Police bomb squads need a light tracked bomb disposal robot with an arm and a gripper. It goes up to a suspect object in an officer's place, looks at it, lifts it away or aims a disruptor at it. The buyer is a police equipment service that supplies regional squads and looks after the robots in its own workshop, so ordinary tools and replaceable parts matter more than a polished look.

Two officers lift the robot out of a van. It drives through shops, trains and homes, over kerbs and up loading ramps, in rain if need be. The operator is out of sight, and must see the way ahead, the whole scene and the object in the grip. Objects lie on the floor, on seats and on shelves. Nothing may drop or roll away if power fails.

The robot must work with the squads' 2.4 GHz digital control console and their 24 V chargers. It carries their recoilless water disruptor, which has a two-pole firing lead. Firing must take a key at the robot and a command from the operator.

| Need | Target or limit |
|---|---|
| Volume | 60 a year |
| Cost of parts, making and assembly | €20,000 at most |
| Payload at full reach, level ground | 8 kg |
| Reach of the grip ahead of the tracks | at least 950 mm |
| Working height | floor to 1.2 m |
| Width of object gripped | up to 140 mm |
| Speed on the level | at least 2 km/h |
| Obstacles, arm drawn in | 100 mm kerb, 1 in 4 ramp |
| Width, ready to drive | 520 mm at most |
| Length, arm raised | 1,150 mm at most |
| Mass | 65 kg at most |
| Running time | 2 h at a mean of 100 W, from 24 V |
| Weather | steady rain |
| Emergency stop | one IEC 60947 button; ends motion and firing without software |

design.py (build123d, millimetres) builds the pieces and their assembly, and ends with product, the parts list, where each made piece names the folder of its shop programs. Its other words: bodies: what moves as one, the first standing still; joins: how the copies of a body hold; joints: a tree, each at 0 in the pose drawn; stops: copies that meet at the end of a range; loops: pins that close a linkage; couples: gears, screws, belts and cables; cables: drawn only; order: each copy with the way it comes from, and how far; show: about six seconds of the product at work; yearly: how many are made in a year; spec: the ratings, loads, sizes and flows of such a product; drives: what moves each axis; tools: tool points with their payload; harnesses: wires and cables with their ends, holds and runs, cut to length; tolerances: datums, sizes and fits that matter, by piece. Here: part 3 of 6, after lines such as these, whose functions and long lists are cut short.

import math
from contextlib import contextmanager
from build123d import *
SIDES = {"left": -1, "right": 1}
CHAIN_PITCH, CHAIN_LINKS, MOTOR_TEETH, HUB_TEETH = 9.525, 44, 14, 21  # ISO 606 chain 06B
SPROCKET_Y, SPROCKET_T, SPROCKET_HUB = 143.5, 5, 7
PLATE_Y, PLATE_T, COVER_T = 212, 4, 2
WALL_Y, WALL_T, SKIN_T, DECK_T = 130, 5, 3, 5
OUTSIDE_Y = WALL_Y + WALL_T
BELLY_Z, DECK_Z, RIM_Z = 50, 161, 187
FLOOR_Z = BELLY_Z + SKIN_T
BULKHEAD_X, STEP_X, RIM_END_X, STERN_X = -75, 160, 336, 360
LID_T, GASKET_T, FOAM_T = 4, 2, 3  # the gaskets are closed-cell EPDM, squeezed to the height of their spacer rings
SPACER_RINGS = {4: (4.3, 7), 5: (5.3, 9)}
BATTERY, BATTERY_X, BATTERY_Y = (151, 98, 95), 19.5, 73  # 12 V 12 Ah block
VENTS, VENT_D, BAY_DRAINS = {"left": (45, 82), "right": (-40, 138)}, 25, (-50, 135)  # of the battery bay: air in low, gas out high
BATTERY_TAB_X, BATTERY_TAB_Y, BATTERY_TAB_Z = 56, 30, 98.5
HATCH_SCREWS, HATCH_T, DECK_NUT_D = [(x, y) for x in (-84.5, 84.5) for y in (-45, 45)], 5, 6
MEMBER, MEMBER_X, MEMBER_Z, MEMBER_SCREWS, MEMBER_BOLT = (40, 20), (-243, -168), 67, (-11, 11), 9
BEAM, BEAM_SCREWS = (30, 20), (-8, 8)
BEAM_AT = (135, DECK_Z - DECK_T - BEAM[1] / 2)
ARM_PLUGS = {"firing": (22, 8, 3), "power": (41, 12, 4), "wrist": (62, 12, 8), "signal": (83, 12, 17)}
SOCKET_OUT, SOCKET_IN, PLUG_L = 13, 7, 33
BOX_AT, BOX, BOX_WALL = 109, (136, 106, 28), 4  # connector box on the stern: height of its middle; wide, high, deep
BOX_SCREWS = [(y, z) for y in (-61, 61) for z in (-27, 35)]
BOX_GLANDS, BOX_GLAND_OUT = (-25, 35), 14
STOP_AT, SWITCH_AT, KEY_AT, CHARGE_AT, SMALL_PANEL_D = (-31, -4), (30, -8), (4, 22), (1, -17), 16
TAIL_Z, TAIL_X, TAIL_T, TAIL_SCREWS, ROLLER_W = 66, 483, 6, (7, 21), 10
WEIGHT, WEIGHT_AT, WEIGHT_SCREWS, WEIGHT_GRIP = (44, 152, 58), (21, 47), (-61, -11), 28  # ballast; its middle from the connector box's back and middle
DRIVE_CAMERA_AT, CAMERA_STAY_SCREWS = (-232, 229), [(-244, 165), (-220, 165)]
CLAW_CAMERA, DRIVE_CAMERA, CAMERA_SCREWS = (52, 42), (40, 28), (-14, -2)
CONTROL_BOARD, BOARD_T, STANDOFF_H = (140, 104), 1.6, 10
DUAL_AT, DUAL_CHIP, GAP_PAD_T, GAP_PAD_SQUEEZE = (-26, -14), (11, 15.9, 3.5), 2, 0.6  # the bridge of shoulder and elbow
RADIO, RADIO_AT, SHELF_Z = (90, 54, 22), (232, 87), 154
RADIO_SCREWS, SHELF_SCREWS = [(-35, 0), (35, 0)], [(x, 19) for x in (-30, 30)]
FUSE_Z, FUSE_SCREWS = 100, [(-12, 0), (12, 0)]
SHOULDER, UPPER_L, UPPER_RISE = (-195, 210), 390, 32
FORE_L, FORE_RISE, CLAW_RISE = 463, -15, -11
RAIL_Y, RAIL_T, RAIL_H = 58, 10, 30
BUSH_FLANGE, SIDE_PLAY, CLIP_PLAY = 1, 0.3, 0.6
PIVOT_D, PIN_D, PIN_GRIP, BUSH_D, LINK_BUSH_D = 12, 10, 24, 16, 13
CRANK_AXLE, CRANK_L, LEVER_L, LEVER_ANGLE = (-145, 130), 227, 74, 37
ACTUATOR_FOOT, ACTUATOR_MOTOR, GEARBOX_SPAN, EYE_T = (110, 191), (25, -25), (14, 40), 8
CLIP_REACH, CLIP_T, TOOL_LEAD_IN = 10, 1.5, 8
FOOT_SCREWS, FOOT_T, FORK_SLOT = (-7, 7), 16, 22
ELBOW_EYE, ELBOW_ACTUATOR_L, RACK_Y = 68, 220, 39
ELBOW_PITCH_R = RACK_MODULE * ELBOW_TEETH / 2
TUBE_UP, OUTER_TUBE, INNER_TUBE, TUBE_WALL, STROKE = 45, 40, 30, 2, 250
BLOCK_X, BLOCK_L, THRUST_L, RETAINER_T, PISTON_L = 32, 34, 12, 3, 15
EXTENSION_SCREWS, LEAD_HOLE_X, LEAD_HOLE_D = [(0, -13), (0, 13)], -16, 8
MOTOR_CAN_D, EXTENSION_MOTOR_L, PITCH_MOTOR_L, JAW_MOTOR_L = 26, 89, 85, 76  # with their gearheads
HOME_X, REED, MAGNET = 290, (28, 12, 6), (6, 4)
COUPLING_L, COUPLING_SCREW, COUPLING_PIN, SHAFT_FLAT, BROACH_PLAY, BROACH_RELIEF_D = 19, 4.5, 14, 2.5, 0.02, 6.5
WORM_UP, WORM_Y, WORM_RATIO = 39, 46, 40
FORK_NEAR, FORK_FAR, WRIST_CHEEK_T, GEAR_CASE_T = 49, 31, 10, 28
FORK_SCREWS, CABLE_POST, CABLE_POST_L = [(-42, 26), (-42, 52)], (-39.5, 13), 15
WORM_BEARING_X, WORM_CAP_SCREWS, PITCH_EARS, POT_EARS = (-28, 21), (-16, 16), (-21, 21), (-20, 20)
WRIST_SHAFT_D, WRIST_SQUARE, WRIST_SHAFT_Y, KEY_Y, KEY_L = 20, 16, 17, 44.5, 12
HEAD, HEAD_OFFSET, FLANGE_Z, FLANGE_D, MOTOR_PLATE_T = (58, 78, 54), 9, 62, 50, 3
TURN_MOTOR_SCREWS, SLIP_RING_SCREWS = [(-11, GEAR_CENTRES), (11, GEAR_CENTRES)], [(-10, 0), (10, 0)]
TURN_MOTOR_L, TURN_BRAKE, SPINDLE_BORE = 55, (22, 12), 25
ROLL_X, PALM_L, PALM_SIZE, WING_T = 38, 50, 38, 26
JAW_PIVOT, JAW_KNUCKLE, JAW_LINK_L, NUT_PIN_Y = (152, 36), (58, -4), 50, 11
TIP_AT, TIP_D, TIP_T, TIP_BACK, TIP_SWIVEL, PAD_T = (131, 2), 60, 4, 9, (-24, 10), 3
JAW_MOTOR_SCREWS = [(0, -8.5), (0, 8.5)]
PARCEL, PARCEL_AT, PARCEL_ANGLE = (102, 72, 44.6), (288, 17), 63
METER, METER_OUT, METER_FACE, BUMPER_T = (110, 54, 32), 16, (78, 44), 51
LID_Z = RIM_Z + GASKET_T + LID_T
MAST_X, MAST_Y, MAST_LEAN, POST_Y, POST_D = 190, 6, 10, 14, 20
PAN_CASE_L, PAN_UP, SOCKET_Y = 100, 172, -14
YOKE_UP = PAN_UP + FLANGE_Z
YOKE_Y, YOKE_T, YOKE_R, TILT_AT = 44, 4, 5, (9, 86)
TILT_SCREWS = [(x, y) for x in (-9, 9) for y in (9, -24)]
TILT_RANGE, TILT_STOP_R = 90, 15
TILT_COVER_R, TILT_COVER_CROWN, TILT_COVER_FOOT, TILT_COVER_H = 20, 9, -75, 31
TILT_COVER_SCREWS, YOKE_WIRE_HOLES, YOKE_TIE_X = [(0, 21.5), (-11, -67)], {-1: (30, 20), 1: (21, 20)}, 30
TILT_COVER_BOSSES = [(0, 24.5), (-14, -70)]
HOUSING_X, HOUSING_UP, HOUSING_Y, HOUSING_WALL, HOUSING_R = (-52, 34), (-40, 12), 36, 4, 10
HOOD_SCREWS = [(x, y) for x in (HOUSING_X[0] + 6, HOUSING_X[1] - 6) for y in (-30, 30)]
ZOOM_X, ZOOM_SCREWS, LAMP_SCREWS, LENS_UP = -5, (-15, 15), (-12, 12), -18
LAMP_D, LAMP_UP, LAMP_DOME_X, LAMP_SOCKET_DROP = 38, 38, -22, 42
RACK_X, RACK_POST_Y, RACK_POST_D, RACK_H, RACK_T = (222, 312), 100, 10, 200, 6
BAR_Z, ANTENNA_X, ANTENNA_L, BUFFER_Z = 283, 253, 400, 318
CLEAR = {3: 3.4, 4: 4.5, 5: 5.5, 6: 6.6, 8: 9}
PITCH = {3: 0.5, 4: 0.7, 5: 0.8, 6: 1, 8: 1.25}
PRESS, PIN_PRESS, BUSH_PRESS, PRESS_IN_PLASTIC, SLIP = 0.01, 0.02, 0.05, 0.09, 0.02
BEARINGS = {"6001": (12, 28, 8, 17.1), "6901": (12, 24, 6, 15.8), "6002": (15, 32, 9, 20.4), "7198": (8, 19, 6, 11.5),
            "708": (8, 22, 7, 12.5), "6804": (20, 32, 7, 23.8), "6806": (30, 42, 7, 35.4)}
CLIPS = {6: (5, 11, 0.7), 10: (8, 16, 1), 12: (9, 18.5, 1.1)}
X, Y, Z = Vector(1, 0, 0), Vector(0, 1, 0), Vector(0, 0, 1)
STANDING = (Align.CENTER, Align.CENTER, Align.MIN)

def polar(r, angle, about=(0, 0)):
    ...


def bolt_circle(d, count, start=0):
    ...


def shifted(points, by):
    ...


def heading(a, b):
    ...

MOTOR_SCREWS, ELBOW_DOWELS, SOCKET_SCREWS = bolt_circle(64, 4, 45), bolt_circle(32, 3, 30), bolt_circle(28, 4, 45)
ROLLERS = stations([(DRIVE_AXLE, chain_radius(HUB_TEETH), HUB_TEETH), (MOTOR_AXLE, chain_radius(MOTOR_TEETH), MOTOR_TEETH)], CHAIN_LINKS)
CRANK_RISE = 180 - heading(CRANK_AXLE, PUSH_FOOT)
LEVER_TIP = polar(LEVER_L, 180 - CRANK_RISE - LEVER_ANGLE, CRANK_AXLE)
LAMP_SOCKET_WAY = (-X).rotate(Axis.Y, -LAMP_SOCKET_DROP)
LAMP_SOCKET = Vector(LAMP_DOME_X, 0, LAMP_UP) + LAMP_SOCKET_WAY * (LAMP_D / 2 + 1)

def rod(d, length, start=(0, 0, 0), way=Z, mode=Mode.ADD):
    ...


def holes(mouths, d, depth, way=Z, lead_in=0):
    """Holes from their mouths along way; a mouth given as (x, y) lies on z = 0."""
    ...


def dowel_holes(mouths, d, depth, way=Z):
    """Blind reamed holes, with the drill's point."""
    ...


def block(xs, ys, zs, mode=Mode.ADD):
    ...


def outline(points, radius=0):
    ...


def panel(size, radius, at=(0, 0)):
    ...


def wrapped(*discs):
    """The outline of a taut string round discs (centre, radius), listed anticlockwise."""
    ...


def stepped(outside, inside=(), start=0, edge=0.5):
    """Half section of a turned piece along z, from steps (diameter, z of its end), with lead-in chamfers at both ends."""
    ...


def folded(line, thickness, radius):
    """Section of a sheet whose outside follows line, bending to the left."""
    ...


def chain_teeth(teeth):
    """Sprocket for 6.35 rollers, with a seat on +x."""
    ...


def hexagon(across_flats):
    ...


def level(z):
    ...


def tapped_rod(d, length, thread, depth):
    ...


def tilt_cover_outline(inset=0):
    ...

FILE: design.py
def make_tilt_cover():
    """Over the tilt motor; the rim lies on z = 0 and the cover below it."""
    with BuildPart() as part:
        extrude(tilt_cover_outline(), TILT_COVER_H, -Z)
        fillet(part.faces().sort_by(Axis.Z)[0].edges(), 4.5)
        with BuildSketch() as room:
            add(tilt_cover_outline(2))
            with Locations(*TILT_COVER_BOSSES):
                RectangleRounded(14, 13, 3, mode=Mode.SUBTRACT)
            offset(amount=-1, kind=Kind.INTERSECTION)
            offset(amount=1)
        extrude(room.sketch, TILT_COVER_H - 2.5, -Z, mode=Mode.SUBTRACT)
        holes(TILT_COVER_SCREWS, 3.6, TILT_COVER_H, -Z)
    return part.part


def make_camera_housing():
    """About the tilt axis z; it opens upward, to +y."""
    (back, front), (bottom, top) = HOUSING_X, HOUSING_UP
    above = Plane((0, top, 0), x_dir=X, z_dir=Y)
    middle = ((back + front) / 2, 0)
    with BuildPart() as part:
        extrude(above * panel((front - back, 2 * HOUSING_Y), HOUSING_R, middle), bottom - top)
        rod(19, 2 * YOKE_Y - 2, (0, 0, 1 - YOKE_Y))
        extrude(level(HOUSING_Y) * wrapped(((0, 0), 9.5), ((0, -TILT_STOP_R), 5)), YOKE_Y - 1 - HOUSING_Y)
        dowel_holes([(0, -TILT_STOP_R, YOKE_Y - 1)], 4 - PIN_PRESS, 8, -Z)
        room = (front - back - 2 * HOUSING_WALL, 2 * (HOUSING_Y - HOUSING_WALL))
        extrude(above * panel(room, 16, middle), bottom + HOUSING_WALL - top, mode=Mode.SUBTRACT)
        holes([(0, 0, 0)], 6, YOKE_Y, -Z)
        holes([(0, 0, 0)], 11, YOKE_Y)
        holes([(0, 10, -39.5)], 4, 10, -Y)
        holes([(front, LENS_UP, 0)], 28, HOUSING_WALL, -X)
        holes([(front, LENS_UP, 0)], 36.4, 2, -X)
        holes([(back, LENS_UP, 0)], 8, HOUSING_WALL, X)
        holes([(x, top, z) for x, z in HOOD_SCREWS], 3, 10, -Y)
        holes([(ZOOM_X + x, bottom, 0) for x in ZOOM_SCREWS], CLEAR[3], HOUSING_WALL, Y)
    return part.part


def make_camera_hood():
    """Lid and rain shield of the camera; it carries the lamp."""
    back, front = HOUSING_X
    with BuildPart() as part:
        extrude(panel((front - back + 8, 2 * HOUSING_Y), HOUSING_R, ((back + front) / 2 + 4, 0)), COVER_T)
        holes(HOOD_SCREWS, CLEAR[3], COVER_T)
        holes([(x, 0) for x in LAMP_SCREWS], CLEAR[4], COVER_T)
    return part.part


def make_tilt_trunnion():
    end = YOKE_Y + YOKE_T
    with BuildPart() as part:
        revolve(stepped([(11 + BUSH_PRESS, YOKE_Y - 1), (PIVOT_D - 0.05, end + 0.2), (17, end + 2.5)], [(8, end + 2.5)], HOUSING_Y - 3))
    return part.part


def make_rack_post():
    with BuildPart() as part:
        tapped_rod(RACK_POST_D, RACK_H, 5, 16)
        holes([(0, -RACK_POST_D / 2, BAR_Z - LID_Z)], 4, RACK_POST_D, Y)
    return part.part


def make_rack_frame():
    length = RACK_X[1] - RACK_X[0]
    with BuildPart() as part:
        extrude(panel((length + 12, 2 * RACK_POST_Y + 12), 6), RACK_T)
        extrude(panel((length - 10, 2 * RACK_POST_Y - 10), 6), RACK_T, mode=Mode.SUBTRACT)
        holes([(x * length / 2, y * RACK_POST_Y) for x in (-1, 1) for y in (-1, 1)], CLEAR[5], RACK_T)
    return part.part


def make_antenna_bar():
    """Across the two right posts; x from the antenna, z is up."""
    with BuildPart() as part:
        with BuildSketch():
            with Locations((sum(RACK_X) / 2 - ANTENNA_X - 4, -6)):
                Rectangle(118, 8)
            with Locations((0, 1)):
                RectangleRounded(26, 22, 5)
        extrude(amount=4, both=True)
        holes([(0, 0, 4)], 10.2, 8, -Z, 0.5)
        holes([(x - ANTENNA_X, -10, 0) for x in RACK_X], CLEAR[4], 8, Y)
    return part.part


# ---------------------------------------------------------------- Bought units

def d_shaft(length, inside=4, flat_from=3):
    """A gearmotor's 6 mm output shaft from its face at z = 0, with the flat toward +x."""
    rod(6, length + inside, (0, 0, -inside))
    block((SHAFT_FLAT, 4), (-3, 3), (flat_from, length), Mode.SUBTRACT)


def make_track_motor():
    """The mounting face is z = 0, the output points to +z and the motor lies along +x."""
    with BuildPart() as part:
        extrude(panel((62, 72), 10), -70)
        rod(30, 4)
        rod(66, 66, (31, 0, -37.5), X)
        rod(58, 20, (97, 0, -37.5), X)  # holding brake
        holes([(0, 0, 4)], 12.1, 24, -Z)
        holes(MOTOR_SCREWS, 5, 14, -Z)
    return part.part


def make_track_motor_shaft():
    with BuildPart() as part:
        rod(12, 39, (0, 0, -20))
        block((3.5, 7.5), (-2, 2), (6, 18))  # DIN 6885 key 4 x 4
    return part.part


def make_motor_sprocket():
    with BuildPart() as part:
        extrude(chain_teeth(MOTOR_TEETH), SPROCKET_T)
        rod(28, SPROCKET_HUB, way=-Z)  # toward the hull, clear of the track
        holes([(0, 0, -SPROCKET_HUB)], 12, SPROCKET_HUB + SPROCKET_T)
        block((0, 7.8), (-2, 2), (-SPROCKET_HUB, SPROCKET_T), Mode.SUBTRACT)
        holes([(14, 0, -SPROCKET_HUB / 2)], 4, 7, -X)
    return part.part


def make_chain():
    """ISO 06B: its rollers, and the link plates of each side as one band"""
    joints = [p for p, _, _ in ROLLERS]
    pitch_line = outline(joints)
    plates = offset(pitch_line, 4.1, kind=Kind.INTERSECTION) - offset(pitch_line, -4.1, kind=Kind.INTERSECTION)
    with BuildPart() as part:
        with BuildSketch():
            with Locations(*joints):
                Circle(6.35 / 2)
        extrude(amount=2.9, both=True)
        for z in (2.9, -5.5):
            extrude(level(z) * plates, 2.6, Z)
    return part.part


def make_actuator(barrel_d, nose):
    """The rear eye is at the origin, on z; the rod comes out along +x."""
    back, front = GEARBOX_SPAN
    with BuildPart() as part:
        rod(34, 62, (front, *ACTUATOR_MOTOR), X)
        fillet(part.faces().sort_by(Axis.X)[-1].edges(), 12)
        extrude(Plane.YZ.offset(back) * wrapped(((0, 0), 18), (ACTUATOR_MOTOR, 17.5)), front - back)
        extrude(wrapped(((0, 0), 10), ((20, 0), 10)), EYE_T / 2, both=True)
        rod(barrel_d, nose - front, (front, 0, 0), X)
        holes([(nose, 0, 0)], 20.1, nose - front + 4, -X)
        holes([(0, 0, -EYE_T / 2)], PIN_D, EYE_T)
    return part.part


def make_actuator_rod(nose):
    """The fork's pin is at the origin."""
    with BuildPart() as part:
        extrude(wrapped(((0, 0), 10), ((-25, 9), 1), ((-25, -9), 1)), PIN_GRIP / 2, both=True)
        rod(29, 40, (12, 0, 0), -X, Mode.INTERSECT)
        rod(20, nose - GEARBOX_SPAN[1] + 2, (-26, 0, 0), -X)
        block((-FORK_SLOT, 11), (-11, 11), (-EYE_T / 2 - 0.2, EYE_T / 2 + 0.2), Mode.SUBTRACT)
        holes([(0, 0, -PIN_GRIP / 2)], PIN_D, PIN_GRIP)
    return part.part


def make_extension_motor():
    with BuildPart() as part:
        revolve(stepped([(MOTOR_CAN_D, -30), (32, 0), (15.95, 2)], start=-EXTENSION_MOTOR_L))
        holes([(0, 0, 2)], 6.1, 6, -Z)
        holes(EXTENSION_SCREWS, 3, 7, -Z)
    return part.part


def make_short_shaft():
    with BuildPart() as part:
        d_shaft(11.5)
    return part.part


def make_long_shaft():
    with BuildPart() as part:
        d_shaft(15.5)
    return part.part


def make_lead_screw():
    """Tr12x3 with a machined end. The shoulder at z = 0 pushes on the thrust bearings, and the pinned coupling pulls on them."""
    end = -THRUST_L - 9
    with BuildPart() as part:
        revolve(stepped([(8, 0), (11, 3), (12, STROKE + 35)], start=end))
        holes([(0, -4, COUPLING_PIN - COUPLING_L - THRUST_L)], 3 - PIN_PRESS, 8, Y)
    return part.part


def make_lead_nut():
    with BuildPart() as part:
        revolve(stepped([(20, 0), (18, 18)], [(12.1, 18)], -2))
    return part.part


def make_pitch_motor():
    with BuildPart() as part:
        revolve(stepped([(MOTOR_CAN_D, -36), (28, 0), (15.95, 2)], start=-PITCH_MOTOR_L))
        extrude(wrapped(((0, PITCH_EARS[0]), 4.5), ((0, 0), 13)), -3)
        extrude(wrapped(((0, PITCH_EARS[1]), 4.5), ((0, 0), 13)), -3)
        holes([(0, 0, 2)], 6.1, 6, -Z)
        holes([(0, y) for y in PITCH_EARS], CLEAR[3], 3, -Z)
    return part.part


def make_worm():
    """At its pitch diameter, without teeth"""
    rear, front = WORM_BEARING_X
    with BuildPart() as part:
        revolve(stepped([(6, rear), (8, rear + 7), (12, -15), (17.9, 15), (12, front), (8, front + 7)], start=rear - 9))
        block((SHAFT_FLAT, 4), (-3, 3), (rear - 9, rear), Mode.SUBTRACT)
    return part.part


def make_worm_wheel():
    """At its pitch diameter, without teeth"""
    with BuildPart() as part:
        revolve(stepped([(23.5, WORM_Y - 6), (59.9, WORM_Y + 6), (32, 54)], [(WRIST_SHAFT_D, 54)], FORK_FAR + 7, 0.3))
        block((-12.8, 12.8), (-3, 3), (FORK_FAR, 54), Mode.SUBTRACT)
    return part.part


def make_key():
    with BuildPart() as part:
        Box(KEY_L, 6, 6, align=STANDING)
    return part.part


def make_potentiometer():
    with BuildPart() as part:
        revolve(stepped([(31, 3), (26, 13)]))
        extrude(wrapped(((POT_EARS[0], 0), 5), ((POT_EARS[1], 0), 5)), 2)
        holes([(0, 0)], 6.1, 5)
        holes([(x, 0) for x in POT_EARS], CLEAR[3], 2)
    return part.part


def make_potentiometer_shaft():
    with BuildPart() as part:
        rod(5.95, 14, (0, 0, -9))
    return part.part


def make_turn_motor():
    with BuildPart() as part:
        revolve(stepped([(TURN_BRAKE[0], -TURN_MOTOR_L), (27, -28), (28, 0), (11.95, 2)], start=-TURN_MOTOR_L - TURN_BRAKE[1]))
        holes([(0, 0, 2)], 6.1, 6, -Z)
        holes([(x, 0) for x, _ in TURN_MOTOR_SCREWS], 3, 7, -Z)
    return part.part


def make_slip_ring():
    with BuildPart() as part:
        revolve(stepped([(12.5, -2), (26, 0)], start=-18, edge=0.3))
        holes([(0, 0)], 8.1, 6, -Z)
        holes(SLIP_RING_SCREWS, CLEAR[3], 2, -Z)
    return part.part


def make_slip_ring_rotor():
    with BuildPart() as part:
        rod(7.9, 21, (0, 0, -6))
    return part.part


def make_lip_seal():
    with BuildPart() as part:
        revolve(stepped([(42, 4)], [(39, 3), (35, 4)], edge=0))
    return part.part


def make_jaw_motor():
    with BuildPart() as part:
        revolve(stepped([(24.95, 0), (9.9, 3)], start=-JAW_MOTOR_L))
        holes([(0, 0, 3)], 8.1, 8, -Z)
        holes(JAW_MOTOR_SCREWS, 3, 6, -Z)
    return part.part


def make_jaw_screw():
    with BuildPart() as part:
        revolve(stepped([(8, 55)], start=-5))
    return part.part


def make_tilt_motor():
    with BuildPart() as part:
        extrude(panel((32, 46), 3, (0, -8)), -26)
        rod(24, 28, (0, -31, -13), -Y)
        holes([(0, 0)], 6.1, 4, -Z)
        holes(TILT_SCREWS, CLEAR[3], 26, -Z)
    return part.part


def sealed_camera(length, size):
    """Looks along +x and stands on z = 0."""
    front = (length / 2, 0, size / 2)
    extrude(Plane.YZ.offset(-length / 2) * panel((size, size), size / 6, (0, size / 2)), length - size / 3)
    rod(size - 3, size / 3, front, -X)
    holes([front], size - 7, 3, -X)
    holes([front], size / 3, 5, -X)
    holes([(length / 2, y, z) for y, z in shifted(bolt_circle(0.55 * size, 8), (0, size / 2))], size / 8, 4, -X)  # ring of lamps
    holes([(x, 0) for x in CAMERA_SCREWS], 4, 8)


def make_claw_camera():
    with BuildPart() as part:
        sealed_camera(*CLAW_CAMERA)
        rod(10, 3, (-16, -CLAW_CAMERA[1] / 2, 19), -Y)  # M8 socket
    return part.part


def make_drive_camera():
    with BuildPart() as part:
        sealed_camera(*DRIVE_CAMERA)
        holes([(-DRIVE_CAMERA[0] / 2, 0, DRIVE_CAMERA[1] / 2)], 8, 7, X)  # M8 socket
    return part.part


def make_zoom_camera():
    with BuildPart() as part:
        block((-26, 22), (-18, 18), (0, 36))
        rod(30, 12, (22, 0, 18), X)
        holes([(34, 0, 18)], 24, 2, -X)
        holes([(x, 0) for x in ZOOM_SCREWS], 3, 6)
    return part.part


def make_window():
    with BuildPart() as part:
        rod(36, 2)
    return part.part


def make_lamp():
    with BuildPart() as part:
        rod(LAMP_D + 4, 24, (11, 0, LAMP_UP), X)
        fillet(part.edges().filter_by(GeomType.CIRCLE), 5)
        rod(LAMP_D, 16 - LAMP_DOME_X + LAMP_D / 2, (LAMP_DOME_X - LAMP_D / 2, 0, LAMP_UP), X)
        fillet(part.faces().sort_by(Axis.X)[0].edges(), LAMP_D / 2 - 1)
        extrude(panel((46, 18), 8, (-3, 0)), LAMP_UP - 10)
        rod(11, 8, LAMP_SOCKET, -LAMP_SOCKET_WAY)
        holes([(35, 0, LAMP_UP)], 30, 3, -X)
        holes([LAMP_SOCKET], 8, 8, -LAMP_SOCKET_WAY)  # M8 socket
        holes([(x, 0) for x in LAMP_SCREWS], 4, 8)
    return part.part


def angled_plug(d, rise, reach):
    """Stands on its socket at z = 0; the cable leaves along +x."""
    rod(d, rise + d / 2)
    rod(d - 2, reach - 10, (0, 0, rise), X)
    rod(d - 5, reach, (0, 0, rise), X)


def make_yellow_plug():
    with BuildPart() as part:
        angled_plug(12, 20, 24)
        rod(8, 6, way=-Z)
    return part.part


def make_mast_plug():
    with BuildPart() as part:
        angled_plug(16, 25, 38)
        holes([(0, 0)], 12, 8)
    return part.part


def make_mast_socket():
    """It is soldered to its leads outside the case and screwed down by its flange, without turning."""
    with BuildPart() as part:
        extrude(panel((26, 26), 3), 4)
        rod(12, 22, (0, 0, -10))
        holes(SOCKET_SCREWS, CLEAR[3], 4)
    return part.part


def make_antenna():
    """Stands on z = 0; its stud and nut clamp an 8 mm bracket."""
    with BuildPart() as part:
        revolve(stepped([(10, 0), (24, 10), (14, 30), (18, ANTENNA_L + 12)], start=-18, edge=1))
    return part.part


def make_antenna_nut():
    with BuildPart() as part:
        extrude(hexagon(19), 7)
        holes([(0, 0)], 10, 7)
    return part.part


def make_battery():
    with BuildPart() as part:
        extrude(panel(BATTERY, 3), BATTERY[2])
        for s in (-1, 1):
            ys = (s * BATTERY_TAB_Y - 3.15, s * BATTERY_TAB_Y + 3.15)  # 6.3 mm tabs
            block((BATTERY_TAB_X - 3, BATTERY_TAB_X), ys, (BATTERY[2], BATTERY_TAB_Z + 0.4))
            block((BATTERY_TAB_X, BATTERY_TAB_X + 8), ys, (BATTERY_TAB_Z - 0.4, BATTERY_TAB_Z + 0.4))
    return part.part


def make_lifting_strap():
    """Stuck to the sides of the battery, whose foot is z = 0. Drawn up, its loop stands 35 high."""
    half, top = BATTERY[1] / 2 + 1, BATTERY[2]
    with BuildPart() as part:
        extrude(Plane.YZ * folded([(half, top - 70), (half, top + 14), (-half, top + 14), (-half, top - 70)], 1, 5), 12.5, both=True)
    return part.part


def make_deck_nut():
    """Closed below, so that the hatch's screws need no sealant; the deck's top is z = 0."""
    with BuildPart() as part:
        revolve(stepped([(8, -DECK_T), (DECK_NUT_D + BUSH_PRESS, 0)], start=-13, edge=0.3))
        holes([(0, 0)], 4, 11, -Z)
    return part.part


def make_reed_switch():
    with BuildPart() as part:
        extrude(panel(REED, 2), REED[2])
    return part.part


def make_magnet():
    with BuildPart() as part:
        rod(*MAGNET)
    return part.part


def make_fuse_holder():
    with BuildPart() as part:
        extrude(panel((34, 30), 3), 14)
        block((-2.5, 2.5), (-9.5, 9.5), (14, 26))
        block((-3.15, 3.15), (-23, 23), (9.6, 10.4))
        holes(FUSE_SCREWS, 4, 9)
    return part.part


def make_radio():
    with BuildPart() as part:
        extrude(panel(RADIO, 3), RADIO[2])
        for y in range(-20, 21, 8):
            block((-RADIO[0] / 2, RADIO[0] / 2), (y - 2, y + 2), (RADIO[2] - 3, RADIO[2]), Mode.SUBTRACT)
        holes(RADIO_SCREWS, 3, 6)
    return part.part


def make_stop_button():
    """The panel's face is z = 0."""
    with BuildPart() as part:
        revolve(stepped([(20, -14), (22, 0), (28, 4), (16, 10), (30, 19)], start=-32, edge=2))
    return part.part


def make_stop_nut():
    with BuildPart() as part:
        extrude(hexagon(27), 5)
        holes([(0, 0)], 22, 5)
    return part.part


def make_main_switch():
    with BuildPart() as part:
        block((-9, 9), (-16, 16), (-BOX_WALL - 22, -BOX_WALL))
        revolve(stepped([(12, 7), (5, 21)], start=-BOX_WALL))
        for y in (-11, 0, 11):
            block((-3.15, 3.15), (y - 0.4, y + 0.4), (-BOX_WALL - 30, -BOX_WALL - 22))
    return part.part


def make_switch_nut():
    with BuildPart() as part:
        extrude(hexagon(16), 4)
        holes([(0, 0)], 12, 4)
    return part.part


def make_arming_switch():
    """The panel's face is z = 0; its key is drawn out."""
    with BuildPart() as part:
        revolve(stepped([(14, -12), (SMALL_PANEL_D, 0), (19, 4)], start=-24))
        block((-0.75, 0.75), (-4, 4), (0, 4), Mode.SUBTRACT)
    return part.part


def make_charging_socket():
    """With its cap on; the panel's face is z = 0."""
    with BuildPart() as part:
        revolve(stepped([(12, -12), (SMALL_PANEL_D, 0), (20, 2), (18, 12)], start=-18))
    return part.part


def make_panel_nut():
    with BuildPart() as part:
        extrude(hexagon(19), 3)
        holes([(0, 0)], SMALL_PANEL_D, 3)
    return part.part


def make_bridge_chip():
    """Without its leads"""
    with BuildPart() as part:
        Box(*DUAL_CHIP, align=STANDING)
    return part.part


def make_gap_pad():
    with BuildPart() as part:
        Box(*DUAL_CHIP[:2], GAP_PAD_T, align=STANDING)
    return part.part


def make_gland(d, bore):
    """Tightened on its cable."""
    with BuildPart() as part:
        extrude(hexagon(d + 3), 3.5)
        revolve(stepped([(d, 5.5), (d + 4.8, 13 + 0.75 * d)], start=-8, edge=0))
        fillet(part.faces().sort_by(Axis.Z)[-1].edges(), 3)
        holes([(0, 0, -8)], bore, 40)
    return part.part


def make_panel_socket(thread):
    """IEC 61076-2 round socket with potted leads, which screws into the panel; the panel's face is z = 0."""
    with BuildPart() as part:
        extrude(hexagon(thread + 3), 4)
        revolve(stepped([(thread, 0), (thread + 2, SOCKET_OUT)], start=-SOCKET_IN, edge=0.3))
        holes([(0, 0, SOCKET_OUT)], thread, 8, -Z)
    return part.part


def make_straight_plug(thread):
    """Stands on its socket at z = 0."""
    with BuildPart() as part:
        revolve(stepped([(thread, 0), (thread + 3, 11), (thread + 1, 24), (thread / 2 + 2.5, PLUG_L)], start=-7))
    return part.part


def make_bay_vent():
    """The wall's outside is z = 0; without its gauze"""
    with BuildPart() as part:
        extrude(hexagon(28), 10)
        rod(VENT_D, WALL_T + 1, way=-Z)
        holes([(0, 0, 8.5)], 20, 15, -Z)
        for angle in range(30, 360, 60):
            holes([(0, 0, 4.7)], 7, 15, Vector(polar(1, angle)))
    return part.part


def make_tool_socket():
    """Moulded over the end of the yellow lead, which enters at z = 0; one leg for each pole."""
    with BuildPart() as part:
        rod(6, 12)
        for s in (-1, 1):
            rod(4.5, 18, (0, 0, TOOL_LEAD_IN), Vector(0, *polar(1, 90 + 28 * s)))
        holes([(0, 0)], 2.9, TOOL_LEAD_IN)
    return part.part


def make_breather():
    with BuildPart() as part:
        extrude(hexagon(16), 3)
        revolve(stepped([(12, 3), (15, 7)], start=-6))
    return part.part


def make_grommet(hole, wall_t, bore):
    """The wall lies below z = 0."""
    with BuildPart() as part:
        revolve(stepped([(hole + 1.4, -wall_t), (hole, 0), (hole + 3, 1.5)], [(bore, 1.5)], -wall_t - 1.5, 0.4))
    return part.part


def make_buffer():
    with BuildPart() as part:
        revolve(stepped([(20, 55)], [(RACK_POST_D - 0.3, 55)], edge=1))
    return part.part


def make_cable_post():
    with BuildPart() as part:
        extrude(hexagon(7), CABLE_POST_L)
        rod(4, 8, way=-Z)
        holes([(0, 0, CABLE_POST_L)], 4, 9, -Z)
    return part.part


def make_cable_clip(bore):
    """Its screw is at the origin; the cable runs along x."""
    with BuildPart() as part:
        block((-5, 5), (-5, CLIP_REACH), (0, CLIP_T))
        rod(bore + 2 * CLIP_T - 0.2, 10, (-5, CLIP_REACH, bore / 2 + CLIP_T), X)
        holes([(-5, CLIP_REACH, bore / 2 + CLIP_T)], bore - 0.1, 10, X)
        holes([(0, 0)], CLEAR[4], CLIP_T)
    return part.part


def make_tie_mount():
    with BuildPart() as part:
        extrude(panel((19, 19), 2), 1.5)
        block((-4, 4), (-2, 2), (0, 4.5))
        block((-2.5, 2.5), (-2, 2), (1.5, 3.3), Mode.SUBTRACT)
    return part.part


def make_wire_seal():
    with BuildPart() as part:
        revolve(stepped([(9.1, 0), (11, 1.5)], [(3, 1.5)], -6, 0.4))
    return part.part


def make_spindle_bung():
    """Shuts the pan spindle above its slip ring, and closes on the adhesive-lined shrink sleeve of the leads"""
    with BuildPart() as part:
        revolve(stepped([(SPINDLE_BORE + 2.2, -0.5), (21, 0)], [(3.4, 0)], -8, 0.2))
    return part.part


def make_standoff():
    with BuildPart() as part:
        extrude(hexagon(5.5), STANDOFF_H)
        holes([(0, 0)], 3, STANDOFF_H)
    return part.part


def meter_body(mode=Mode.ADD):
    extrude(Plane.YZ.offset(PARCEL[0] / 2 + METER_OUT) * panel(METER[1:], 6), -METER[0], mode=mode)


def make_parcel():
    """The meter's holster: x along it, with its open face toward -z and a belt lug on one edge. The bumper round the display lies on the pads."""
    length, width, thickness = PARCEL
    ledge = (Vector(JAW_PIVOT[0] + TIP_AT[0], 0) - Vector(PARCEL_AT)).dot(Vector(polar(1, PARCEL_ANGLE))) + TIP_D / 2
    with BuildPart() as part:
        with BuildSketch() as side:
            Rectangle(length, width)
            fillet(side.vertices().group_by(Axis.X)[0], 22)
            fillet(side.vertices().group_by(Axis.X)[-1], 7)
        extrude(amount=thickness / 2, both=True)
        fillet(part.edges().filter_by(Axis.Z, reverse=True), 5)
        extrude(panel((length / 2 - 6 - ledge, width - 14), 3, ((length / 2 - 6 + ledge) / 2, 0)), BUMPER_T / 2, both=True)
        extrude(outline([(0, 4 - width / 2), (length / 2 + 12, -width / 2 - 7), (length / 2 + 12, 6 - width / 2), (0, 8 - width / 2)], 1.5), 12, both=True)
        meter_body(Mode.SUBTRACT)
        extrude(panel(METER_FACE, 6, (2, 0)), -thickness, mode=Mode.SUBTRACT)
        for x in (-12, 0, 12):  # grip grooves
            holes([(x, width / 2 + 1.5, -thickness / 2)], 6, thickness)
    return part.part


def make_meter():
    """Its head stands out of the holster; display and keys lie in the holster's open face."""
    face = level(-METER[2] / 2)
    with BuildPart() as part:
        meter_body()
        fillet(part.faces().sort_by(Axis.X)[-1].edges(), 4)
        extrude(face * panel((20, 36), 2, (27, 0)), 1.5, mode=Mode.SUBTRACT)
        with BuildSketch(face):
            with Locations((-8, 0)), GridLocations(11, 13, 4, 3):
                RectangleRounded(7, 9, 2)
        extrude(amount=-2)
    return part.part


# ---------------------------------------------------------------- Standard parts

def make_inner_ring(code):
    bore, _, width, race = BEARINGS[code]
    with BuildPart() as part:
        revolve(stepped([(race, width)], [(bore, width)], edge=0))
    return part.part


def make_outer_ring(code):
    _, outside, width, race = BEARINGS[code]
    with BuildPart() as part:
        revolve(stepped([(outside, width)], [(race + 0.5, width)], edge=0.3))
    return part.part


def make_cap_screw(d, length):
    head, key = {3: (5.5, 2.5), 4: (7, 3), 5: (8.5, 4), 6: (10, 5), 8: (13, 6)}[d]
    with BuildPart() as part:
        revolve(stepped([(d, 0), (head, d)], start=-length, edge=0.1 * d))
        extrude(level(d) * hexagon(key), -0.55 * d, mode=Mode.SUBTRACT)
    return part.part


def make_button_screw(d, length):
    head, key = {3: (5.7, 2), 4: (7.6, 2.5), 5: (9.5, 3), 6: (10.5, 4), 8: (14, 5)}[d]
    with BuildPart() as part:
        with BuildSketch(Plane.XZ):
            with BuildLine():
                Polyline((0.2 * head, 0.55 * d), (0, 0.55 * d), (0, -length), (d / 2, -length), (d / 2, 0), (head / 2, 0), (head / 2, 0.08 * d))
                RadiusArc((0.2 * head, 0.55 * d), (head / 2, 0.08 * d), 0.6 * head)
            make_face()
        revolve()
        extrude(level(0.55 * d) * hexagon(key), -0.33 * d, mode=Mode.SUBTRACT)
    return part.part


def make_sunk_screw(d, length):
    with BuildPart() as part:
        revolve(Plane.XZ * outline([(0, 0), (0, -length), (d / 2, -length), (d / 2, -0.62 * d), (1.12 * d, 0)]))
        extrude(hexagon(0.62 * d), -0.44 * d, mode=Mode.SUBTRACT)
    return part.part


def make_set_screw(d, length):
    with BuildPart() as part:
        rod(d, length, way=-Z)
        extrude(hexagon(d / 2), -0.4 * length, mode=Mode.SUBTRACT)
    return part.part


def make_hex_bolt(d, length):
    with BuildPart() as part:
        extrude(hexagon(13), 5.3)
        rod(d, length, way=-Z)
    return part.part


def make_lock_nut():
    with BuildPart() as part:
        extrude(hexagon(13), 6.8)
        holes([(0, 0)], 8, 6.8)
    return part.part


def make_washer(bore, d, t):
    with BuildPart() as part:
        revolve(stepped([(d, t)], [(bore, t)], edge=0))
    return part.part


def make_dowel(d, length):
    with BuildPart() as part:
        revolve(stepped([(d, length)], edge=0.3))
    return part.part


def make_clip(shaft):
    groove, outside, t = CLIPS[shaft]
    with BuildPart() as part:
        revolve(stepped([(outside, t)], [(groove, t)], edge=0))
        block((0, outside), (-0.41 * groove, 0.41 * groove), (0, t), Mode.SUBTRACT)
    return part.part


# ---------------------------------------------------------------- List of pieces

SHEET, ALLOY, TUBE, STAINLESS, ACETAL = "aluminium 5052-H32", "aluminium 6061-T6", "aluminium 6063-T6", "stainless steel 303", "acetal (POM)"
GREY, BLACK, PLASTIC, RUBBER = "#2c2d30 paint", "#1b1b1d anodised", "#141416 plastic", "black rubber"

MADE = {
    (SHEET, GREY): ["Left wall", "Right wall", "Belly", "Bulkhead", "Deck", "Step plate", "Rim", "Battery cradle", "Lid", "Hatch", "Side cover"],
    (ALLOY, GREY): ["Side plate", "Handle block", "Mirrored handle block"],
    (SHEET, BLACK): ["Hub cap", "Idler cap", "Camera stay", "Yoke", "Camera hood", "Gear cover", "Mount strap", "Motor plate", "Tension slider",
                     "Chain cover", "Duct cover", "Port cover"],
    (SHEET, "aluminium"): ["Tray", "Radio shelf", "Bearing retainer"],
    (ALLOY, BLACK): ["Cross member", "Connector box", "Drive hub", "Drive drum", "Guide bridge", "Jack block", "Arm base", "Shoulder cheek",
                     "Actuator foot", "Anchor bar", "Actuator saddle", "Elbow hub", "Left elbow cheek", "Right elbow cheek", "Hoop", "Inner hoop",
                     "Pinion case", "Harness stay", "Tool mount", "Mouth collar", "Wrist block",
                     "Wrist cheek", "Gear case", "Worm cap", "Claw case", "Turning head", "Palm", "Jaw plate", "Jaw tip", "Camera perch",
                     "Pan case", "Camera housing", "Rack post", "Rack frame", "Antenna bar", "Plate spacer", "Axle carrier", "Idler carrier"],
    ("aluminium 7075-T6", BLACK): ["Left rail", "Right rail", "Crank", "Jaw link"],
    (ALLOY, "aluminium"): ["Deck beam", "Tray pillar", "Heat post", "Heat shoe", "Screw block", "Mast foot", "Mast post"],
    (TUBE, BLACK): ["Outer tube", "Inner tube", "Arm tube"],
    (STAINLESS, "stainless steel"): ["Stub axle", "Drive axle", "Tail axle", "Coupling", "Wrist shaft", "Spindle", "Jaw pin", "Jaw sleeve", "Tilt trunnion"],
    ("spring steel", "steel"): ["Heat spring"],
    ("stainless steel 420", "stainless steel"): ["Shoulder pin", "Elbow pin", "Clevis pin", "Nut pin"],
    ("structural steel S355", GREY): ["Tail arm", "Stern weight"],
    ("stainless steel 304", "stainless steel"): ["Handle", "Push link"],
    ("structural steel S355", "zinc steel"): ["Crank shaft", "Crank lever"],
    ("steel C45", "zinc steel"): ["Chain wheel"],
    ("alloy steel 42CrMo4", "blackened steel"): ["Elbow rack", "Elbow pinion", "Spindle gear", "Pinion", "Worm coupling"],
    ("phosphor bronze", "bronze"): ["Pivot bush", "Crank bush", "Link bush", "Tilt bush", "Rack shoe", "Jaw nut"],
    (ACETAL, PLASTIC): ["Idle wheel", "Drive ring", "Tail roller", "Track guide", "Chain guard", "Chain case", "Duct wall", "Piston", "Mouth bush",
                        "Pinion guard"],
    ("PA12", PLASTIC): ["Tilt cover", "Tube cap"],
    ("rubber EPDM", RUBBER): ["Jaw pad", "Mouth wiper"],
    ("foam", "dark grey foam"): ["Lid gasket", "Hatch gasket", "Box gasket", "Battery pad", "Battery spacer", "Cradle strip"],
    ("FR4", "green"): ["Power board", "Control board", "Firing board"],
}


def tapped(mouths, d, depth, way=Z, pitch=None, male=False):
    return [{"male": male, "d": d, "pitch": pitch or PITCH[d], "from": Vector(p), "to": Vector(p) + way * depth} for p in mouths]


def bought(name, grams, finish="steel", material="steel", threads=()):
    return {"bought": name, "grams": grams, "finish": finish, "material": material, "threads": list(threads)}


CENTRE, CASE = [(0, 0)], "#17181a paint"
TRACK_MOTOR = "right-angle gear motor 24 V 10 A, 180 W, 20:1, 195 rpm, 8.8 N m, with spring-applied brake"
# The arm's motors have rare-earth magnets. Watts out of watts in, at the rated load: actuator 16 of 82, extension 34 of 53, pitch 21 of 34,
# jaws 15 of 24 at the spindle, roll and pan 3 of 8.4
ACTUATOR = "linear actuator 24 V 3.4 A, 5500 N, stroke {}, 5 mm/s free and 3 at full load, self-locking, with potentiometer and end switches, IP66"
ELBOW_ACTUATOR, SHOULDER_ACTUATOR = ACTUATOR.format(90), ACTUATOR.format(110)  # their current is limited at 6000 N
EXTENSION_MOTOR = "planetary gear motor 32 x 89 mm, coreless, 24 V 2.2 A, 24:1, 400 rpm, 0.8 N m, with Hall sensor"
PITCH_MOTOR = "planetary gear motor 28 x 85 mm with flange, coreless, 24 V 1.4 A, 103:1, 100 rpm, 2 N m, IP65"
TURN_MOTOR = "planetary gear motor 28 x 55 mm, 24 V 0.35 A, 264:1, 19 rpm, 1.5 N m, with spring-applied brake on separate leads"
JAW_MOTOR = "spindle gear motor 25 x 76 mm, coreless, 24 V 1 A, 111:1, 86 rpm, with thrust bearing and M8 spindle, 2000 N"
TILT_MOTOR = "flat worm gear motor 24 V 3 W, 600:1, 6 rpm, self-locking"
LEAD_SET, WORM_SET = "lead screw Tr12x3 with bronze nut", "worm reducer set, module 1.5, 40:1"  # a matched worm and wheel
SLIP_RING, POTENTIOMETER = "capsule slip ring 12.5 mm, 8 ways of 2 A", "sealed potentiometer 10 k with flange"
PRACTICE_OBJECT = "practice object, a dummy hand-held meter in its holster"
BOUGHT = {
    "Track motor": bought(TRACK_MOTOR, 2800, CASE, threads=tapped(MOTOR_SCREWS, 5, 14, -Z)),
    "Track motor shaft": bought(TRACK_MOTOR, 35),
    "Motor sprocket": bought("sprocket 06B, 14 teeth, bore 12 with keyway", 70, threads=tapped([(14, 0, -SPROCKET_HUB / 2)], 4, 6.2, -X)),
    "Chain": bought("roller chain 06B, 44 links", 170, "blackened steel"),
    "Track": bought("endless corded rubber track belt 60 x 1904, 80 drive lugs, 40 cleats", 1250, RUBBER, "rubber NR"),
    "Elbow actuator": bought(ELBOW_ACTUATOR, 1150, CASE, "aluminium"),
    "Elbow actuator rod": bought(ELBOW_ACTUATOR, 220, "stainless steel", "stainless steel"),
    "Shoulder actuator": bought(SHOULDER_ACTUATOR, 1180, CASE, "aluminium"),
    "Shoulder actuator rod": bought(SHOULDER_ACTUATOR, 245, "stainless steel", "stainless steel"),
    "Extension motor": bought(EXTENSION_MOTOR, 300, threads=tapped(EXTENSION_SCREWS, 3, 7, -Z)),
    "Extension motor shaft": bought(EXTENSION_MOTOR, 4),
    "Lead screw": bought(LEAD_SET, 200, "stainless steel", "stainless steel"),
    "Lead nut": bought(LEAD_SET, 28, "bronze", "bronze", tapped(CENTRE, 18, 18, Z, 1.5, True)),
    "Pitch motor": bought(PITCH_MOTOR, 240, CASE),
    "Pitch motor shaft": bought(PITCH_MOTOR, 4),
    "Worm": bought(WORM_SET, 78),
    "Worm wheel": bought(WORM_SET, 260, "bronze", "bronze"),
    "Key": bought("parallel key DIN 6885 B 6x6x12", 3),
    "Potentiometer": bought(POTENTIOMETER, 22, PLASTIC, "plastic"),
    "Potentiometer shaft": bought(POTENTIOMETER, 3),
    "Turn motor": bought(TURN_MOTOR, 200, threads=tapped([(x, 0) for x, _ in TURN_MOTOR_SCREWS], 3, 7, -Z)),
    "Turn motor shaft": bought(TURN_MOTOR, 4),
    "Slip ring": bought(SLIP_RING, 8, PLASTIC, "plastic"),
    "Slip ring rotor": bought(SLIP_RING, 2, PLASTIC, "plastic"),
    "Pinion bush": bought("PTFE-lined wrapped bush ISO 3547, 10 x 12 x 20", 5),
    "Lip seal": bought("shaft seal 35x42x4 NBR", 4, RUBBER, "rubber NBR"),
    "Jaw motor": bought(JAW_MOTOR, 190, threads=tapped(JAW_MOTOR_SCREWS, 3, 6, -Z)),
    "Jaw screw": bought(JAW_MOTOR, 20, "stainless steel", "stainless steel", tapped([(0, 0, 4)], 8, 51, male=True)),
    "Jaw buffer": bought("polyurethane buffer ring 9 x 20 x 8, 92 Shore A", 2, RUBBER, "rubber PU"),
    "Tilt motor": bought(TILT_MOTOR, 160),
    "Tilt motor shaft": bought(TILT_MOTOR, 4),
    "Claw camera": bought("sealed colour camera with lamp ring and M8 socket, 12 V 2 W", 120, "#55565a paint", "aluminium",
                          tapped([(x, 0) for x in CAMERA_SCREWS], 4, 8)),
    "Drive camera": bought("sealed wide-angle camera with lamp ring and M8 socket, 12 V 2 W", 60, CASE, "aluminium",
                           tapped([(x, 0) for x in CAMERA_SCREWS], 4, 8) + tapped([(-DRIVE_CAMERA[0] / 2, 0, DRIVE_CAMERA[1] / 2)], 8, 7, X, 1)),
    "Zoom camera": bought("10x zoom block camera with lamp output, 12 V 3 W", 95, threads=tapped([(x, 0) for x in ZOOM_SCREWS], 3, 6)),
    "Window": bought("glass disc 36 x 2", 5, "clear", "glass"),
    "Lamp": bought("sealed LED spot lamp with M8 socket, 12 V 4 W", 140, CASE, "aluminium",
                   tapped([(x, 0) for x in LAMP_SCREWS], 4, 8) + tapped([LAMP_SOCKET], 8, 8, -LAMP_SOCKET_WAY, 1)),
    "Lamp plug": bought("straight plug M8, 4 poles", 8, "#e0b030 plastic", "plastic", tapped(CENTRE, 8, 7, -Z, 1, True)),
    "Yellow plug": bought("angled plug M8, 4 poles", 8, "#e0b030 plastic", "plastic", tapped(CENTRE, 8, 6, -Z, 1, True)),
    "Mast plug": bought("angled plug M12, 12 poles", 20, PLASTIC, "plastic", tapped(CENTRE, 12, 8, Z, 1)),
    "Mast socket": bought("square-flange socket M12, 12 poles, with gasket", 24, "nickel", "brass", tapped([(0, 0, 4)], 12, 8, Z, 1, True)),
    "Antenna": bought("glass-fibre antenna 2.4 GHz, 50 ohm, stud M10x1 with SMA socket", 170, PLASTIC, "glass fibre", tapped(CENTRE, 10, 18, -Z, 1, True)),
    "Antenna nut": bought("panel nut M10x1", 10, "blackened steel", "brass", tapped(CENTRE, 10, 7, Z, 1)),
    "Battery": bought("sealed lead-acid battery 12 V 12 Ah, 151 x 98 x 95", 4000, "#26272a plastic", "ABS"),
    "Lifting strap": {**bought("self-adhesive carrying strap 25 x 260", 6, PLASTIC, "webbing"), "flexible": True},
    "Deck nut": bought("closed-end press nut M4", 3, "stainless steel", "stainless steel", tapped(CENTRE, 4, 11, -Z)),
    "Reed switch": bought("potted reed switch 28 x 12 x 6, normally open, with leads", 5, PLASTIC, "plastic"),
    "Magnet": bought("NdFeB disc magnet 6 x 4", 1, "nickel"),
    "Fuse holder": bought("blade fuse holder with 30 A self-resetting breaker, ignition-protected", 25, PLASTIC, "plastic", tapped(FUSE_SCREWS, 4, 9)),
    "Radio": bought("digital radio 2.4 GHz with three-input video encoder, 12 V 8 W", 190, "aluminium", "aluminium", tapped(RADIO_SCREWS, 3, 6)),
    "Stop button": bought("emergency stop button 22 mm, 1 NC, IP65", 35, "#a01c16 plastic", "plastic", tapped(CENTRE, 22, 14, -Z, 1, True)),
    "Stop nut": bought("panel nut M22x1", 3, PLASTIC, "plastic", tapped(CENTRE, 22, 5, Z, 1)),
    "Main switch": bought("sealed changeover toggle switch 28 V 40 A", 35, PLASTIC, "plastic", tapped([(0, 0, -BOX_WALL)], 12, 11, Z, 0.75, True)),
    "Switch nut": bought("panel nut M12x0.75", 3, "nickel", "brass", tapped(CENTRE, 12, 4, Z, 0.75)),
    "Arming switch": bought("sealed key switch 16 mm, 1 NO, 28 V 4 A", 25, "nickel", "brass", tapped(CENTRE, SMALL_PANEL_D, 12, -Z, 1, True)),
    "Charging socket": bought("keyed panel socket 16 mm, 2 poles, 7 A, IP67, with cap", 15, PLASTIC, "plastic", tapped(CENTRE, SMALL_PANEL_D, 12, -Z, 1, True)),
    "Panel nut": bought("panel nut M16x1", 3, "nickel", "brass", tapped(CENTRE, SMALL_PANEL_D, 3, Z, 1)),
    "Bridge chip": bought("dual full bridge DRV8432, HSOP-36", 2, PLASTIC, "plastic"),
    "Gap pad": bought("soft thermal pad 11 x 16 x 2, 6 W/mK", 1, "grey rubber", "silicone"),
    "Gland M12": {"bought": "GLAND M12", "finish": PLASTIC},
    "Wide gland M12": {"bought": "GLAND M12", "finish": PLASTIC},
    "Battery gland": {"bought": "GLAND M12", "finish": PLASTIC},
    **{f"{name.title()} socket": bought(f"screened panel socket M{thread}, {poles} poles, with leads, IP67", thread + 2, "nickel", "brass",
                                        tapped(CENTRE, thread, SOCKET_IN, -Z, thread / 8, True) + tapped([(0, 0, SOCKET_OUT)], thread, 8, -Z, 1))
       for name, (_, thread, poles) in ARM_PLUGS.items()},
    **{f"{name.title()} plug": bought(f"screened straight plug M{thread}, {poles} poles, IP67", thread, PLASTIC, "plastic", tapped(CENTRE, thread, 7, -Z, 1, True))
       for name, (_, thread, poles) in ARM_PLUGS.items()},
    "Bay vent": bought("battery box vent M25x1.5 with flame gauze, 2 cm2 free", 8, PLASTIC, "PA6", tapped(CENTRE, VENT_D, WALL_T + 1, -Z, 1.5, True)),
    "Tool socket": bought("moulded two-pole firing socket with screen shell and shorting cap, IP67", 5, "#e0b030 plastic", "TPE"),
    "Breather": bought("membrane vent M12x1.5, IP67", 3, PLASTIC, "PA6", tapped(CENTRE, 12, 6, -Z, 1.5, True)),
    "Grommet": bought("grommet 4 x 8 x 4", 1, RUBBER, "rubber EPDM"),
    "Tube grommet": bought("sealing grommet 3.5 x 8 x 2", 1, RUBBER, "rubber EPDM"),
    "Buffer": bought("rubber sleeve 10 x 20 x 55", 15, RUBBER, "rubber EPDM"),
    "Cable post": bought("hexagon spacer M4x15 with stud", 5, "blackened steel", "stainless steel",
                         tapped(CENTRE, 4, 8, -Z, male=True) + tapped([(0, 0, CABLE_POST_L)], 4, 9, -Z)),
    "Large cable clip": bought("P-clip 8 mm", 1, PLASTIC, "PA6"),
    "Small cable clip": bought("P-clip 6 mm", 1, PLASTIC, "PA6"),
    "Tie mount": bought("adhesive cable tie mount 19 x 19", 1, PLASTIC, "PA6"),
    "Wire seal": bought("sealing plug 8 mm for a 3 mm cable", 1, RUBBER, "rubber EPDM"),
    "Spindle bung": bought("sealing plug 25 mm for a 3.5 mm cable", 5, RUBBER, "rubber EPDM"),
    "Standoff": bought("hexagon spacer M3x10", 2, "brass", "brass", tapped(CENTRE, 3, STANDOFF_H)),
    "Parcel": {**bought(PRACTICE_OBJECT, 50, "#3f6fb0 plastic", "plastic"), "prop": True},
    "Meter": {**bought(PRACTICE_OBJECT, 100, "#4a5058 plastic", "plastic"), "prop": True},
    "Lock nut": {"bought": "ISO4032 M8", "finish": "stainless steel"},
    "Washer": bought("wide washer M8, 8.4 x 20 x 2", 4, "stainless steel", "stainless steel"),
    "Large washer": bought("washer DIN 440 M8, 9 x 28 x 3", 13, "stainless steel", "stainless steel"),
    "Roller washer": bought("washer ISO 7093 M5", 1.5, "stainless steel", "stainless steel"),
    **{f"Spacer ring {d}": bought(f"spacer ring {bore} x {outside} x {GASKET_T}", 0.5, "stainless steel", "stainless steel")
       for d, (bore, outside) in SPACER_RINGS.items()},
    **{f"Dowel {size}": {"bought": f"ISO2338 {size}"} for size in ("3x14", "3x20", "3x30", "4x10", "4x12", "5x30", "5x35", "6x12", "8x10")},
    **{f"Clip {shaft}": {"bought": f"DIN6799 {sizes[0]}", "finish": "stainless steel"} for shaft, sizes in CLIPS.items()},
    **{f"{ring} ring {code}": {"bought": f"BEARING {code}"} for code in BEARINGS for ring in ("Inner", "Outer")},
    **{f"{ring} ring 6806": bought("sealed ball bearing 61806, 30x42x7", 13) for ring in ("Inner", "Outer")},
    **{f"{ring} ring 708": bought("angular-contact ball bearing 708, 8x22x7", grams) for ring, grams in (("Inner", 3), ("Outer", 9))},
    **{f"{ring} ring 7198": bought("angular-contact ball bearing 719/8, 8x19x6", grams) for ring, grams in (("Inner", 2), ("Outer", 5))},
}
# All screws are stainless; those that the outside doesn't show bright are blackened.
# They go in with medium threadlocker. Those through the hull's skin, the track motors' faces and the joints of gear cases and
# camera housing are bedded in sealant. Neither is listed as a join
SCREWS = {"Cap screw": ("ISO4762", "blackened steel"), "Button screw": ("ISO7380", "blackened steel"),
          "Bright screw": ("ISO7380", "stainless steel"), "Sunk screw": ("ISO10642", "stainless steel"),
          "Dark sunk screw": ("ISO10642", "blackened steel"), "Set screw": ("ISO4026", "stainless steel"), "Hex bolt": ("ISO4017", "stainless steel")}


# ---------------------------------------------------------------- Places, in the order of assembly

places, bodies, joins, joints, loops, couples, drives, stops = {}, {"hull": []}, [], [], [], [], [], []
steps, on_body = [[]], ["hull"]


def at(point, way=Z, x_dir=None):
    """A place whose z points along way."""
    return Plane(Vector(point), x_dir=x_dir or (Y if abs(way.X) > 0.9 else X), z_dir=way).location


def point_of(frame, point=(0, 0, 0)):
    return (frame * Pos(Vector(point))).position


def way_of(frame, way=Z):
    return point_of(frame, way) - frame.position


def outward(s, point, y, turn=0):
    """A place on side s whose z points away from the middle plane."""
    along, up = polar(1, turn)
    return at((point[0], s * y, point[1]), s * Y, Vector(along, 0, up))


def upright(s, y, thickness, point=(0, 0), turn=0):
    """The place of a plate, drawn as seen from the left, that stands outside y on side s."""
    return outward(-1, point, y if s < 0 else -y - thickness, turn)


def link(point, rise):
    return outward(1, point, 0, 180 - rise)


def beside(s, z, thickness):
    """Within a link: the place of a plate that stands outside z on side s."""
    return Pos(0, 0, z if s > 0 else -z - thickness)


Z_UP = Rot(-90, 0, 0)
UPPER = link(SHOULDER, UPPER_RISE)
FORE = UPPER * Pos(UPPER_L, 0) * Rot(0, 0, FORE_RISE - UPPER_RISE)
TUBES = FORE * Pos(0, TUBE_UP)
FORK = FORE * Pos(FORE_L, 0)
CLAW = FORK * Rot(0, 0, CLAW_RISE - FORE_RISE)
ROLL = CLAW * at((ROLL_X, 0, 0), X, -Y)
CRANK = link(CRANK_AXLE, CRANK_RISE)
SHOULDER_DRIVE = link(ACTUATOR_FOOT, 180 - heading(ACTUATOR_FOOT, LEVER_TIP))
ELBOW_DRIVE = UPPER * Pos(ELBOW_EYE, ELBOW_PITCH_R, -RACK_Y) * Rot(180, 0, 0)
PINION_CASE = UPPER * Pos(UPPER_L, 0, -RAIL_Y)
MAST = link((MAST_X, LID_Z), -MAST_LEAN) * Pos(0, 0, MAST_Y)
PAN = MAST * at((0, PAN_UP, 0), Y, -X)
YOKE = MAST * Pos(0, YOKE_UP) * Z_UP
TILT = MAST * Pos(TILT_AT[0], YOKE_UP + TILT_AT[1])
HOOD = TILT * Pos(0, HOUSING_UP[1]) * Z_UP
STERN = at((STERN_X + GASKET_T, 0, BOX_AT), X)
MAST_SOCKET = PAN * at((0, SOCKET_Y, -MOTOR_PLATE_T - PAN_CASE_L), -Z)
LAMP_PLUG = HOOD * Pos(0, 0, COVER_T) * at(LAMP_SOCKET, LAMP_SOCKET_WAY, Y)
TOOL_SOCKET = FORK * at((-92, 88, 40), -X, Z)
CAMERA_PLUG = at((DRIVE_CAMERA_AT[0] + DRIVE_CAMERA[0] / 2, DRIVE_CAMERA[1] / 2 - OUTSIDE_Y, DRIVE_CAMERA_AT[1]), X, -Z)


@contextmanager
def body(name):
    on_body.append(name)
    yield
    on_body.pop()


@contextmanager
def group(name, way=None, travel=100, **move):
    """What is fitted inside is built aside, and then comes in from way."""
    steps.append([])
    yield
    built = steps.pop()
    steps[-1] += [{"group": name, "steps": built}, {"put": ["@" + name], **(move or {"from": way, "travel": travel})}]


def copy(piece, place, body_name=None):
    places.setdefault(piece, []).append(place)
    name = f"{piece}-{len(places[piece])}"
    bodies.setdefault(body_name or on_body[-1], []).append(name)
    return name


def fit(piece, place, way=Z, travel=40, to=(), by="press", **move):
    """Fits a copy, which comes from its own way, and joins it to others."""
    name = copy(piece, place)
    steps[-1].append({"put": [name], **(move or {"from": way_of(place, way), "travel": travel})})
    joins.extend([name, other, by] for other in to)
    return name


def with_it(piece, place, body_name, to=(), by="press"):
    """The moving part of the bought unit that was just fitted."""
    name = copy(piece, place, body_name)
    steps[-1][-1]["put"].append(name)
    joins.extend([name, other, by] for other in to)
    return name


def screws(kind, d, length, frame, points=CENTRE, z=0, s=1, via=()):
    """Screws whose heads bear on the frame's plane z, on its side s; via: their further way out of the hull."""
    piece, (standard, finish) = f"{kind} M{d}x{length}", SCREWS[kind]
    BOUGHT[piece] = {"bought": f"{standard} M{d}x{length}", "finish": finish, "material": "stainless steel 304"}
    names = [copy(piece, frame * at((x, y, z), s * Z)) for x, y in points]
    out, travel = way_of(frame, s * Z), length + (14 if kind == "Set screw" else 2)
    steps[-1].append({"put": names, **({"path": [out * travel, *via]} if via else {"from": out, "travel": travel})})
    return names


def bearing(code, place, housing, inner_body, way=Z, travel=30, shaft=()):
    """Without a housing to be pressed into, its outer ring is a sliding fit."""
    fit(f"Outer ring {code}", place, way, travel, [housing] if housing else [])
    return with_it(f"Inner ring {code}", place, inner_body, shaft)


def pinned(piece, d, grip, middle, s=-1):
    """A headed pin, put in from side s of a joint's middle, and its clip."""
    head = middle * at((0, 0, s * grip / 2), -s * Z)
    fit(piece, head, -Z, grip + 6)
    fit(f"Clip {d}", head * Pos(0, 0, grip + CLIP_PLAY + 0.02) * Rot(0, 0, 90 * s), -X, 25)


def fit_clip(piece, place, screw="Button screw"):
    fit(piece, place)
    screws(screw, 4, 8, place, CENTRE, CLIP_T)


def fit_gasket(piece, place, seat, points, thread, **move):
    """The screws clamp through the rings, which are stuck on with the foam and leave it squeezed by a third."""
    fit(piece, place, to=[seat], by="glue", **move)
    rings = [copy(f"Spacer ring {thread}", place * Pos(point)) for point in points]
    steps[-1].append({"put": rings, "from": way_of(place), "travel": 10})
    joins.extend([ring, seat, "glue"] for ring in rings)


def joint(name, on, moves, frame, way=Z, kind="hinge", **more):
    joints.append({"name": name, "type": kind, "on": on, "moves": moves, "at": frame.position, "axis": way_of(frame, way), **more})


def stop(name, where, *between):
    stops.append({"joint": name, "at": where, "between": list(between)})


def drive(name, by, rated, peak, speed):
    drives.append({"joint": name, "by": by, "rated": rated, "peak": peak, "speed": speed, "brake": True})


def depth(link_joint):
    """How many joints lie between the hull and this one."""
    return sum(1 + depth(other) for other in joints if other["moves"] == link_joint["on"])


def weld_hull():
    """TIG seams. The belly meets the walls in one tight fillet of leg 2.5, laid from outside on their 4 mm overhang; the corner inside
    has no bead, as the axles' screws sit there. Seams under the gaskets are dressed flush, which is no step of the order"""
    belly = fit("Belly", Pos())
    walls = [fit(f"{side.title()} wall", upright(s, WALL_Y, WALL_T), -s * Z, to=[belly], by="weld") for side, s in SIDES.items()]
    fit("Battery cradle", Pos(BATTERY_X, 0, FLOOR_Z), Z, 160, [belly], "weld")
    bulkhead = fit("Bulkhead", at((BULKHEAD_X, 0, 0), X), Y, 160, [belly, *walls], "weld")
    fit("Deck beam", Pos(BEAM_AT[0], 0, BEAM_AT[1]), Z, 80)
    for s in SIDES.values():
        screws("Button screw", 6, 16, outward(s, BEAM_AT, OUTSIDE_Y), [(x, 0) for x in BEAM_SCREWS])
    with group("deck", Z, 60):
        deck = fit("Deck", Pos(0, 0, DECK_Z - DECK_T), Z, 60, [bulkhead, *walls], "weld")
        for s in SIDES.values():
            for point in shifted(HATCH_SCREWS, (BATTERY_X, s * BATTERY_Y)):
                fit("Deck nut", Pos(*point, DECK_Z), -Z, to=[deck])
    step = fit("Step plate", at((STEP_X, 0, 0), X), Y, 160, [belly, deck, *walls], "weld")
    fit("Rim", Pos(0, 0, RIM_Z - DECK_T), Z, 40, [step, belly, *walls], "weld")
    for x, turn in zip(MEMBER_X, (0, 180)):
        fit("Cross member", Pos(x, 0, MEMBER_Z) * Rot(0, 0, turn), Z, 160)
        for s in SIDES.values():
            screws("Button screw", 8, 20, outward(s, (x, MEMBER_Z), OUTSIDE_Y), [(x, 0) for x in MEMBER_SCREWS])


def fit_stern():
    fit_gasket("Box gasket", STERN * Pos(0, 0, -GASKET_T), "Belly-1", BOX_SCREWS, 5)
    with group("connector box", X):
        fit("Connector box", STERN)
        fit("Stop button", STERN * Pos(*STOP_AT, BOX[2]))
        fit("Stop nut", STERN * at((*STOP_AT, BOX[2] - BOX_WALL), -Z))
        fit("Main switch", STERN * Pos(*SWITCH_AT, BOX[2]), -Z, 60)
        fit("Switch nut", STERN * Pos(*SWITCH_AT, BOX[2]))
        for piece, point in (("Arming switch", KEY_AT), ("Charging socket", CHARGE_AT)):
            fit(piece, STERN * Pos(*point, BOX[2]))
            fit("Panel nut", STERN * at((*point, BOX[2] - BOX_WALL), -Z))
        for y in BOX_GLANDS:
            fit("Gland M12" if y > 0 else "Wide gland M12", STERN * at((y, BOX[1] / 2, BOX_GLAND_OUT), Y))
    screws("Cap screw", 5, 14, STERN, BOX_SCREWS, -GASKET_T - SKIN_T, -1, [-40 * X, 150 * Z])
    for s in SIDES.values():
        weight = outward(s, (STERN_X + GASKET_T + WEIGHT_AT[0], BOX_AT + WEIGHT_AT[1]), BOX[0] / 2, 90 + 90 * s)
        fit("Stern weight", weight, path=[s * Y, 60 * X])
        screws("Cap screw", 6, 40, weight, [(0, up) for up in WEIGHT_SCREWS], WEIGHT_GRIP)
    root, end = (STERN_X + GASKET_T, TAIL_Z), (TAIL_X, TAIL_Z)
    for side, s in SIDES.items():
        fit("Tail arm", outward(s, root, BOX[0] / 2))
        screws("Button screw", 6, 16, outward(s, root, BOX[0] / 2 + TAIL_T), [(x, 0) for x in TAIL_SCREWS])
        if s < 0:
            fit("Tail axle", outward(1, end, 0))
        with body(f"{side} roller"):
            fit("Tail roller", outward(s, end, BOX[0] / 2 + TAIL_T + 0.4))
        tip = outward(s, end, BOX[0] / 2 + TAIL_T + ROLLER_W + 0.8)
        fit("Roller washer", tip)
        screws("Bright screw", 5, 8, tip, CENTRE, 1.2)
        joint(f"{side} roller", "hull", f"{side} roller", outward(s, end, BOX[0] / 2 + TAIL_T + ROLLER_W / 2))
